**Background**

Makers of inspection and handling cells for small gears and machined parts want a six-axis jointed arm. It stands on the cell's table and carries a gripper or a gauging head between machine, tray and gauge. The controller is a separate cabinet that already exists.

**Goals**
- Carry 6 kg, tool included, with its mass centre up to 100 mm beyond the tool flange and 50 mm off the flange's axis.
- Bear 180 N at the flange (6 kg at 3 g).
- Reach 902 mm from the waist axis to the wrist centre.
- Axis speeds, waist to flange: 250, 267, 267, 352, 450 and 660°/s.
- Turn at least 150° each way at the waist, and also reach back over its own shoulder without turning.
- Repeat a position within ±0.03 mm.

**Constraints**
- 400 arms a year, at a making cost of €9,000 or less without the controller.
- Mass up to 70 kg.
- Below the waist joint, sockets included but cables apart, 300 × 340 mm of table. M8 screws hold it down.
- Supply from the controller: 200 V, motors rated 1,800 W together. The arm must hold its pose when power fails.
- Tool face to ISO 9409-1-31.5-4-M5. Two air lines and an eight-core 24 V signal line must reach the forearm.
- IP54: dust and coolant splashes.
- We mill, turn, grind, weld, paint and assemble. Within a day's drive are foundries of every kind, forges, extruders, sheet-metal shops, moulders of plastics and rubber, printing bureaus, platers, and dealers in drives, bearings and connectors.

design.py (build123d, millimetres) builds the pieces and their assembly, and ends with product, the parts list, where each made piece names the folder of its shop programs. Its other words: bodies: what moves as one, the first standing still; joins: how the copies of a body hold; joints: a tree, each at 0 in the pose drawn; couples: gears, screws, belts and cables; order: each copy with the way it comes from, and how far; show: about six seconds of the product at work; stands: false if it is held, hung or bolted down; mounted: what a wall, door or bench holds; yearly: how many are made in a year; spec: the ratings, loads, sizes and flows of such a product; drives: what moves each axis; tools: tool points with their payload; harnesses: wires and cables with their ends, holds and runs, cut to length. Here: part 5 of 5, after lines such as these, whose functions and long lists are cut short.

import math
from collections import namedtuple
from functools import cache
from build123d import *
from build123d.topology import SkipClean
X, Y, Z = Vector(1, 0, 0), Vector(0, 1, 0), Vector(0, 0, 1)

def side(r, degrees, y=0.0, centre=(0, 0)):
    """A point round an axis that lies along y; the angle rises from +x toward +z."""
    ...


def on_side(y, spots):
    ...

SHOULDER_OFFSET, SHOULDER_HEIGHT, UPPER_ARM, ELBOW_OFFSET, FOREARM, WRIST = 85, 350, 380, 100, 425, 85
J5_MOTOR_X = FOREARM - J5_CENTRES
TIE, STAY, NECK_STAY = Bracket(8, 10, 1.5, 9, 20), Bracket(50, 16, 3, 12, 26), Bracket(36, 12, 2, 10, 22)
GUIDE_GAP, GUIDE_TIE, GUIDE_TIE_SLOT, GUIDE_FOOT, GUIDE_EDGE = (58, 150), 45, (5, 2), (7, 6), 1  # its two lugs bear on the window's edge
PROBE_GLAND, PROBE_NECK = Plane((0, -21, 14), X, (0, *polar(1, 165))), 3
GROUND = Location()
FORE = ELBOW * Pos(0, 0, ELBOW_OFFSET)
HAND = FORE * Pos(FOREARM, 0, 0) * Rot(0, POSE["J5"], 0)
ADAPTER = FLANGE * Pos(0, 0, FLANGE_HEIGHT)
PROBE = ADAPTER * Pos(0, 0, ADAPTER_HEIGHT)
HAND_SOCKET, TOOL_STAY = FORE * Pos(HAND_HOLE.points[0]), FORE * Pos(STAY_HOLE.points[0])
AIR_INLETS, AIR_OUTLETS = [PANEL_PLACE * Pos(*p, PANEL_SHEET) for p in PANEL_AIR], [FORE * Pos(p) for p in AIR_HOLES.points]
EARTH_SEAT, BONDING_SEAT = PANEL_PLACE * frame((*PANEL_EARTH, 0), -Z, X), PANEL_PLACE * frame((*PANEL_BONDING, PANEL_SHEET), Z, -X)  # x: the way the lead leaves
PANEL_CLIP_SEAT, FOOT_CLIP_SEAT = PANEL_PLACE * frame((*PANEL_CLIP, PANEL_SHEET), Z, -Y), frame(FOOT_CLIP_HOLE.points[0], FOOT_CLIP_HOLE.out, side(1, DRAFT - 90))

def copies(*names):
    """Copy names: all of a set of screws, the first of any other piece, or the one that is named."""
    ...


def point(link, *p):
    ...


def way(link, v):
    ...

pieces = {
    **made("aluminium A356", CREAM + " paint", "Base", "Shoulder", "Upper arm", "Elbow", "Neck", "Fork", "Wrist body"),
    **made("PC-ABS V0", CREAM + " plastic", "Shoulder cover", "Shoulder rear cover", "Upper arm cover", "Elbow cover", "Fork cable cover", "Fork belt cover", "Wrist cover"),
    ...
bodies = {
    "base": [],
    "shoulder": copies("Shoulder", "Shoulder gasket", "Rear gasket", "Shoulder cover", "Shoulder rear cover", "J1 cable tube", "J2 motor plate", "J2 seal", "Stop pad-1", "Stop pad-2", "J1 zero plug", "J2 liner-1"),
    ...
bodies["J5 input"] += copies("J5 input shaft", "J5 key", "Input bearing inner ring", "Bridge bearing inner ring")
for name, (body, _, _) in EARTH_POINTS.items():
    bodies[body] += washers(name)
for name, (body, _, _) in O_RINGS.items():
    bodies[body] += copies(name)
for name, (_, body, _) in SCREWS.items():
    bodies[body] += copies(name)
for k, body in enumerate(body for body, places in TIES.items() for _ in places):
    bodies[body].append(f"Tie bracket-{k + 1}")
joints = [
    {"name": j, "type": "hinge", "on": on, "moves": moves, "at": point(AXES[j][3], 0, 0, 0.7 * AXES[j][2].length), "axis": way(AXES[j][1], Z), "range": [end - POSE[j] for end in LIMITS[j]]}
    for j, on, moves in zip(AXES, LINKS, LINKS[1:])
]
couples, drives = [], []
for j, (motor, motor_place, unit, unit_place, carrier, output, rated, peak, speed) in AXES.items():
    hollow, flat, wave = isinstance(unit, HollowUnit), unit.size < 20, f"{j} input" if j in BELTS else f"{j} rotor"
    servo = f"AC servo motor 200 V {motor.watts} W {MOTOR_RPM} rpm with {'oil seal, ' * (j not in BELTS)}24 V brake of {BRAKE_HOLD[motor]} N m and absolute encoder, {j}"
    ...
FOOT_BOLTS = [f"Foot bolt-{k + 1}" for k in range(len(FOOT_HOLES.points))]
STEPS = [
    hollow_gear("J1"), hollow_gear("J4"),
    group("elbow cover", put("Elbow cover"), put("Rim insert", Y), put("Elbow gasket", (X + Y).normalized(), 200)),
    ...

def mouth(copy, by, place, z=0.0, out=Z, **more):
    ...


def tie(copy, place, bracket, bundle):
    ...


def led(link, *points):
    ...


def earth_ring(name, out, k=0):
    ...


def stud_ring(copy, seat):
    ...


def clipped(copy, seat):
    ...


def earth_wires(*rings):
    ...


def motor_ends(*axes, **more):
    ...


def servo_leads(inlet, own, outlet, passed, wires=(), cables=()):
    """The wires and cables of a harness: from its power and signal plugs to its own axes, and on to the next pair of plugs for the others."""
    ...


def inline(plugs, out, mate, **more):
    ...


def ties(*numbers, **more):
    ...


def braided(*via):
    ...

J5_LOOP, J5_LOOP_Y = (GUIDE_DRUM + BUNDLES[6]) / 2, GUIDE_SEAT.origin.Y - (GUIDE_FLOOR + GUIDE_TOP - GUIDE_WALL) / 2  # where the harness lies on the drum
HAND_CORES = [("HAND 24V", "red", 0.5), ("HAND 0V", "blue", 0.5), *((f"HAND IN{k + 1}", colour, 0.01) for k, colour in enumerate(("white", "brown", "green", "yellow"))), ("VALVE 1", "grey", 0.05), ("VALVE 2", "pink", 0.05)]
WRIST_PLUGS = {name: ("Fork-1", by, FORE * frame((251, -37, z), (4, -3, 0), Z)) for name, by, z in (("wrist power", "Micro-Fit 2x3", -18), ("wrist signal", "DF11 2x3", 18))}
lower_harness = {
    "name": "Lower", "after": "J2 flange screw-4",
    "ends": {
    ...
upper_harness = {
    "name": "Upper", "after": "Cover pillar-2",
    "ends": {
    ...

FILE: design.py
wrist_harness = {
    "name": "Wrist", "after": "Fork tie screw-1",
    "ends": {"fork earth": earth_ring("Fork", -X, 1), "wrist earth": earth_ring("Wrist", -Z), **motor_ends("J6", fitted_in_place=True), **inline(WRIST_PLUGS, Z, "Upper", after=upper_harness["after"])},
    **servo_leads(tuple(WRIST_PLUGS), ("J6",), None, (), earth_wires("fork earth", "wrist earth")),
    "holds": {
        **ties(7),
        "J5 tape": {"by": "tape", "on": "J5 encoder-1", "at": point(FORE, J5_MOTOR_X, -47.5, -9), "along": way(FORE, X)},
        "drum": {"tie": "J5 cable guide-1", "at": point(HAND, *side(J5_LOOP, GUIDE_TIE, J5_LOOP_Y)), "along": way(HAND, side(1, GUIDE_TIE + 86))},
        "wrist": {"tie": "J6 encoder-1", "at": point(HAND, -35, -23.2, 0), "along": way(HAND, X)},
    },
    "runs": [
        ["wrist power", 56, "J5 tape"], ["wrist signal", 66, "J5 tape"], ["fork earth", 38, "tie 7"],
        braided("J5 tape", 126, *led(FORE, (345, -55, -9), (370, -58, -8), (383, -59, 9), (370, -60, 26)), "tie 7"),
        # A U rolls along the fork's cheek as the drum winds one leg on and off; from the drum to the wrist's tie nothing moves
        braided("tie 7", 305, *led(FORE, *on_side(J5_LOOP_Y, [(300, 30), (270, 22), (258, 0), (270, -22), (300, -30), (360, -28), (FOREARM, -J5_LOOP)])), "drum"),
        braided("drum", 126, *led(HAND, (4, -61, 27), (-8, -62, 23), (-13, -62, 13), (-12, -60, 3), (-9, -56, -3), (-3, -50, -5), (0, -41, -5), (-2, -30, -2), (-15, -23, 0)), "wrist"),
        ["wrist", 65, *led(HAND, (-52, -20, 4), (-60, -6, 6)), "J6 motor"], ["wrist", 100, *led(HAND, (-52, -26, 4), (-58, -22, 20), (-59, -8, 27), (-61, 3, 16), (-55, 0, 3)), "J6 encoder"],
        ["wrist", 95, *led(HAND, (-50, -18, -12), (-52, 4, -20), (-46, 24, -14)), "wrist earth"],
    ],
}
HEAD_SIDE = PROBE * PROBE_GLAND.location
TOOL_LOOP = [(340, -82, -76), (342, -72, -106), (370, -32, -122)]  # the slack under the fork; with this tool on, the controller keeps J6 within 180 degrees each way
BONDING_WAY = Edge.make_spline([Vector(p) for p in ((90, 158, 24), (108, 176, 36), (96, 200, 64), (60, 214, 106), (22, 226, 172), (40, 230, 228), (98, 202, 236), (140, 156, 200), (146, 136, 131), (140, 122, 62), (134, 98, 16), (132, 72, 5))])
harnesses = [
    lower_harness,
    upper_harness,
    wrist_harness,
    {
        "name": "Tool",
        "ends": {"plug": mouth("Hand socket-1", "M17 8", HAND_SOCKET, 26, drawn="Hand plug-1"), "air": mouth("Air union-3", "fitting", AIR_OUTLETS[0], 14), "head": mouth("Gauging head-1", "mould", HEAD_SIDE * Pos(-3, 0, 0))},
        "holds": {"stay": tie("Cable stay-2", TOOL_STAY * Pos(0, -4, 0), STAY, 14)},
        "runs": [
            ["plug", 74, "stay"], ["air", 160, *led(FORE, (188, -18, 98), (225, -10, 117)), "stay"],
            {"via": ["stay", 490, *led(FORE, (348, -36, 96), (390, -82, 55), (384, -94, 2), (352, -92, -42), *TOOL_LOOP), "head"], "cover": "spiral"},
        ],
        "cables": [
            {"kind": "black PU hose 4x2.5", "d": 4, "from": "air", "to": "head"},
            *({"kind": "1x0.25 robot cable", "d": 2.6, "from": "plug", "to": "head", "cores": [[net, str(k + 1), str(k + 1), colour, amps]]} for k, (net, colour, amps) in enumerate(HAND_CORES)),
        ],
    },
    {
        "name": "Purge air",
        "ends": {"air": mouth("Air union-4", "fitting", AIR_OUTLETS[1], 14), "head": mouth("Gauging head-1", "fitting", HEAD_SIDE * Pos(6, 0, 0))},
        "holds": {"stay": tie("Cable stay-2", TOOL_STAY * Pos(0, 6, 0), STAY, 6)},
        "runs": [
            ["air", 156, *led(FORE, (188, 18, 98), (225, 12, 115)), "stay"],
            {"via": ["stay", 485, *led(FORE, (338, -25, 82), (360, -66, 42), (362, -74, 0), (344, -74, -42), *((x + 6, y + 11, z + 3) for x, y, z in TOOL_LOOP)), "head"], "cover": "spiral"},
        ],
        "cables": [{"kind": "black PU hose 4x2.5", "d": 4, "from": "air", "to": "head"}],
    },
    {
        "name": "Bonding", "after": "Bonding washer-1",  # from its own stud to the table
        "ends": {"earth": stud_ring("Bonding nut-1", BONDING_SEAT), "table": {"by": "open", "at": [132, -90, 4], "out": [0, 1, 0]}},
        "holds": {"panel": clipped("Cable clip-1", PANEL_CLIP_SEAT), "foot": clipped("Cable clip-2", FOOT_CLIP_SEAT)},
        "runs": [
            ["earth", 27.5, "panel"],
            {"via": ["panel", 660, *led(GROUND, *(BONDING_WAY @ (k / 30) for k in range(31))), "foot"], "dressed": True},
            {"via": ["foot", 146, [132, -20, 4], "table"], "dressed": True},
        ],
        "wires": [["FRAME", "earth.1", "table.1", "6 mm2 black silicone"]],
    },
]

product = {
    "name": "Six-axis industrial arm, 6 kg, 902 mm reach",
    "yearly": 400,
    "pieces": pieces,
    "bodies": bodies,
    "joins": [
        ["Elbow gasket-1", "Elbow cover-1", "glue"],
        ["Rim insert-1", "Elbow cover-1", "press"],  # set hot
        *([f"{j} seal-1", f"{housing}-1", "press"] for j, housing in (("J1", "Base"), ("J2", "Shoulder"), ("J3", "Elbow"), ("J4", "Elbow"), ("J5", "Wrist body"))),
        ["Trunnion seal-1", "Trunnion-1", "press"],
        ["J5 input seal-1", "J5 bearing plate-1", "press"],
        ["Input bearing outer ring-1", "J5 bearing plate-1", "glue"],  # retaining compound
        *([f"{which} bearing inner ring-1", "J5 input shaft-1", "press"] for which in ("Input", "Bridge")),  # the outer ring floats in the bridge
        ["Fork bearing outer ring-1", "Wrist body-1", "press"],  # with retaining compound; the inner ring floats on the trunnion
        ["Dowel-1", "Fork-1", "press"],
        ["Dowel-2", "Tool flange-1", "press"],
        ["Lug dowel-1", "Upper arm-1", "press"],
        ["J1 stop pin-1", "Base-1", "press"],
        ["J1 stop sleeve-1", "J1 stop pin-1", "press"],
        *([f"Stop pad-{k}", "Shoulder-1", "press"] for k in (1, 2)),
        *([f"Tray stud-{k}", "Side plate-1", "press"] for k in (1, 2)),
        *([f"{name} stud-1", "Connector panel-1", "press"] for name in ("Earth", "Bonding", "Clip")),
        ["J1 zero plug-1", "Shoulder-1", "press"],
        ["J5 zero plug-1", "Fork-1", "press"],
    ],
    "joints": joints,
    "couples": couples,
    "drives": drives,
    "tools": [{"on": "Tool flange-1", "at": point(ADAPTER, 0, 0, 0), "payload_kg": 6}],
    "harnesses": harnesses,
    "order": [step for some in STEPS for step in some],
    "show": [
        {"move": {"J1": -90}, "seconds": 1},
        {"move": {"J2": 32, "J3": 8, "J5": -40}, "seconds": 1},
        {"move": {"J6": 120}, "seconds": 0.7},
        {"move": {"J2": 0, "J3": 0, "J5": 0, "J6": 0}, "seconds": 0.8},
        {"move": {"J1": -175, "J2": 20, "J3": 15, "J4": 60, "J5": -50}, "seconds": 1.2},
        {"move": {"J1": 0, "J2": 0, "J3": 0, "J4": 0, "J5": 0}, "seconds": 1.5},
    ],
    "stands": False,
    "mounted": copies("Base", *FOOT_BOLTS),  # the four bolts go into the table
    "spec": {"grams": 60000, "volts": 200, "watts": 1800, "ip": 54, "loads": [{"on": "Tool flange-1", "newtons": 180, "way": [0, 0, -1]}], "mates": [["Tool flange-1", "PCD 31.5"]]},  # the load: 6 kg at 3 g
}
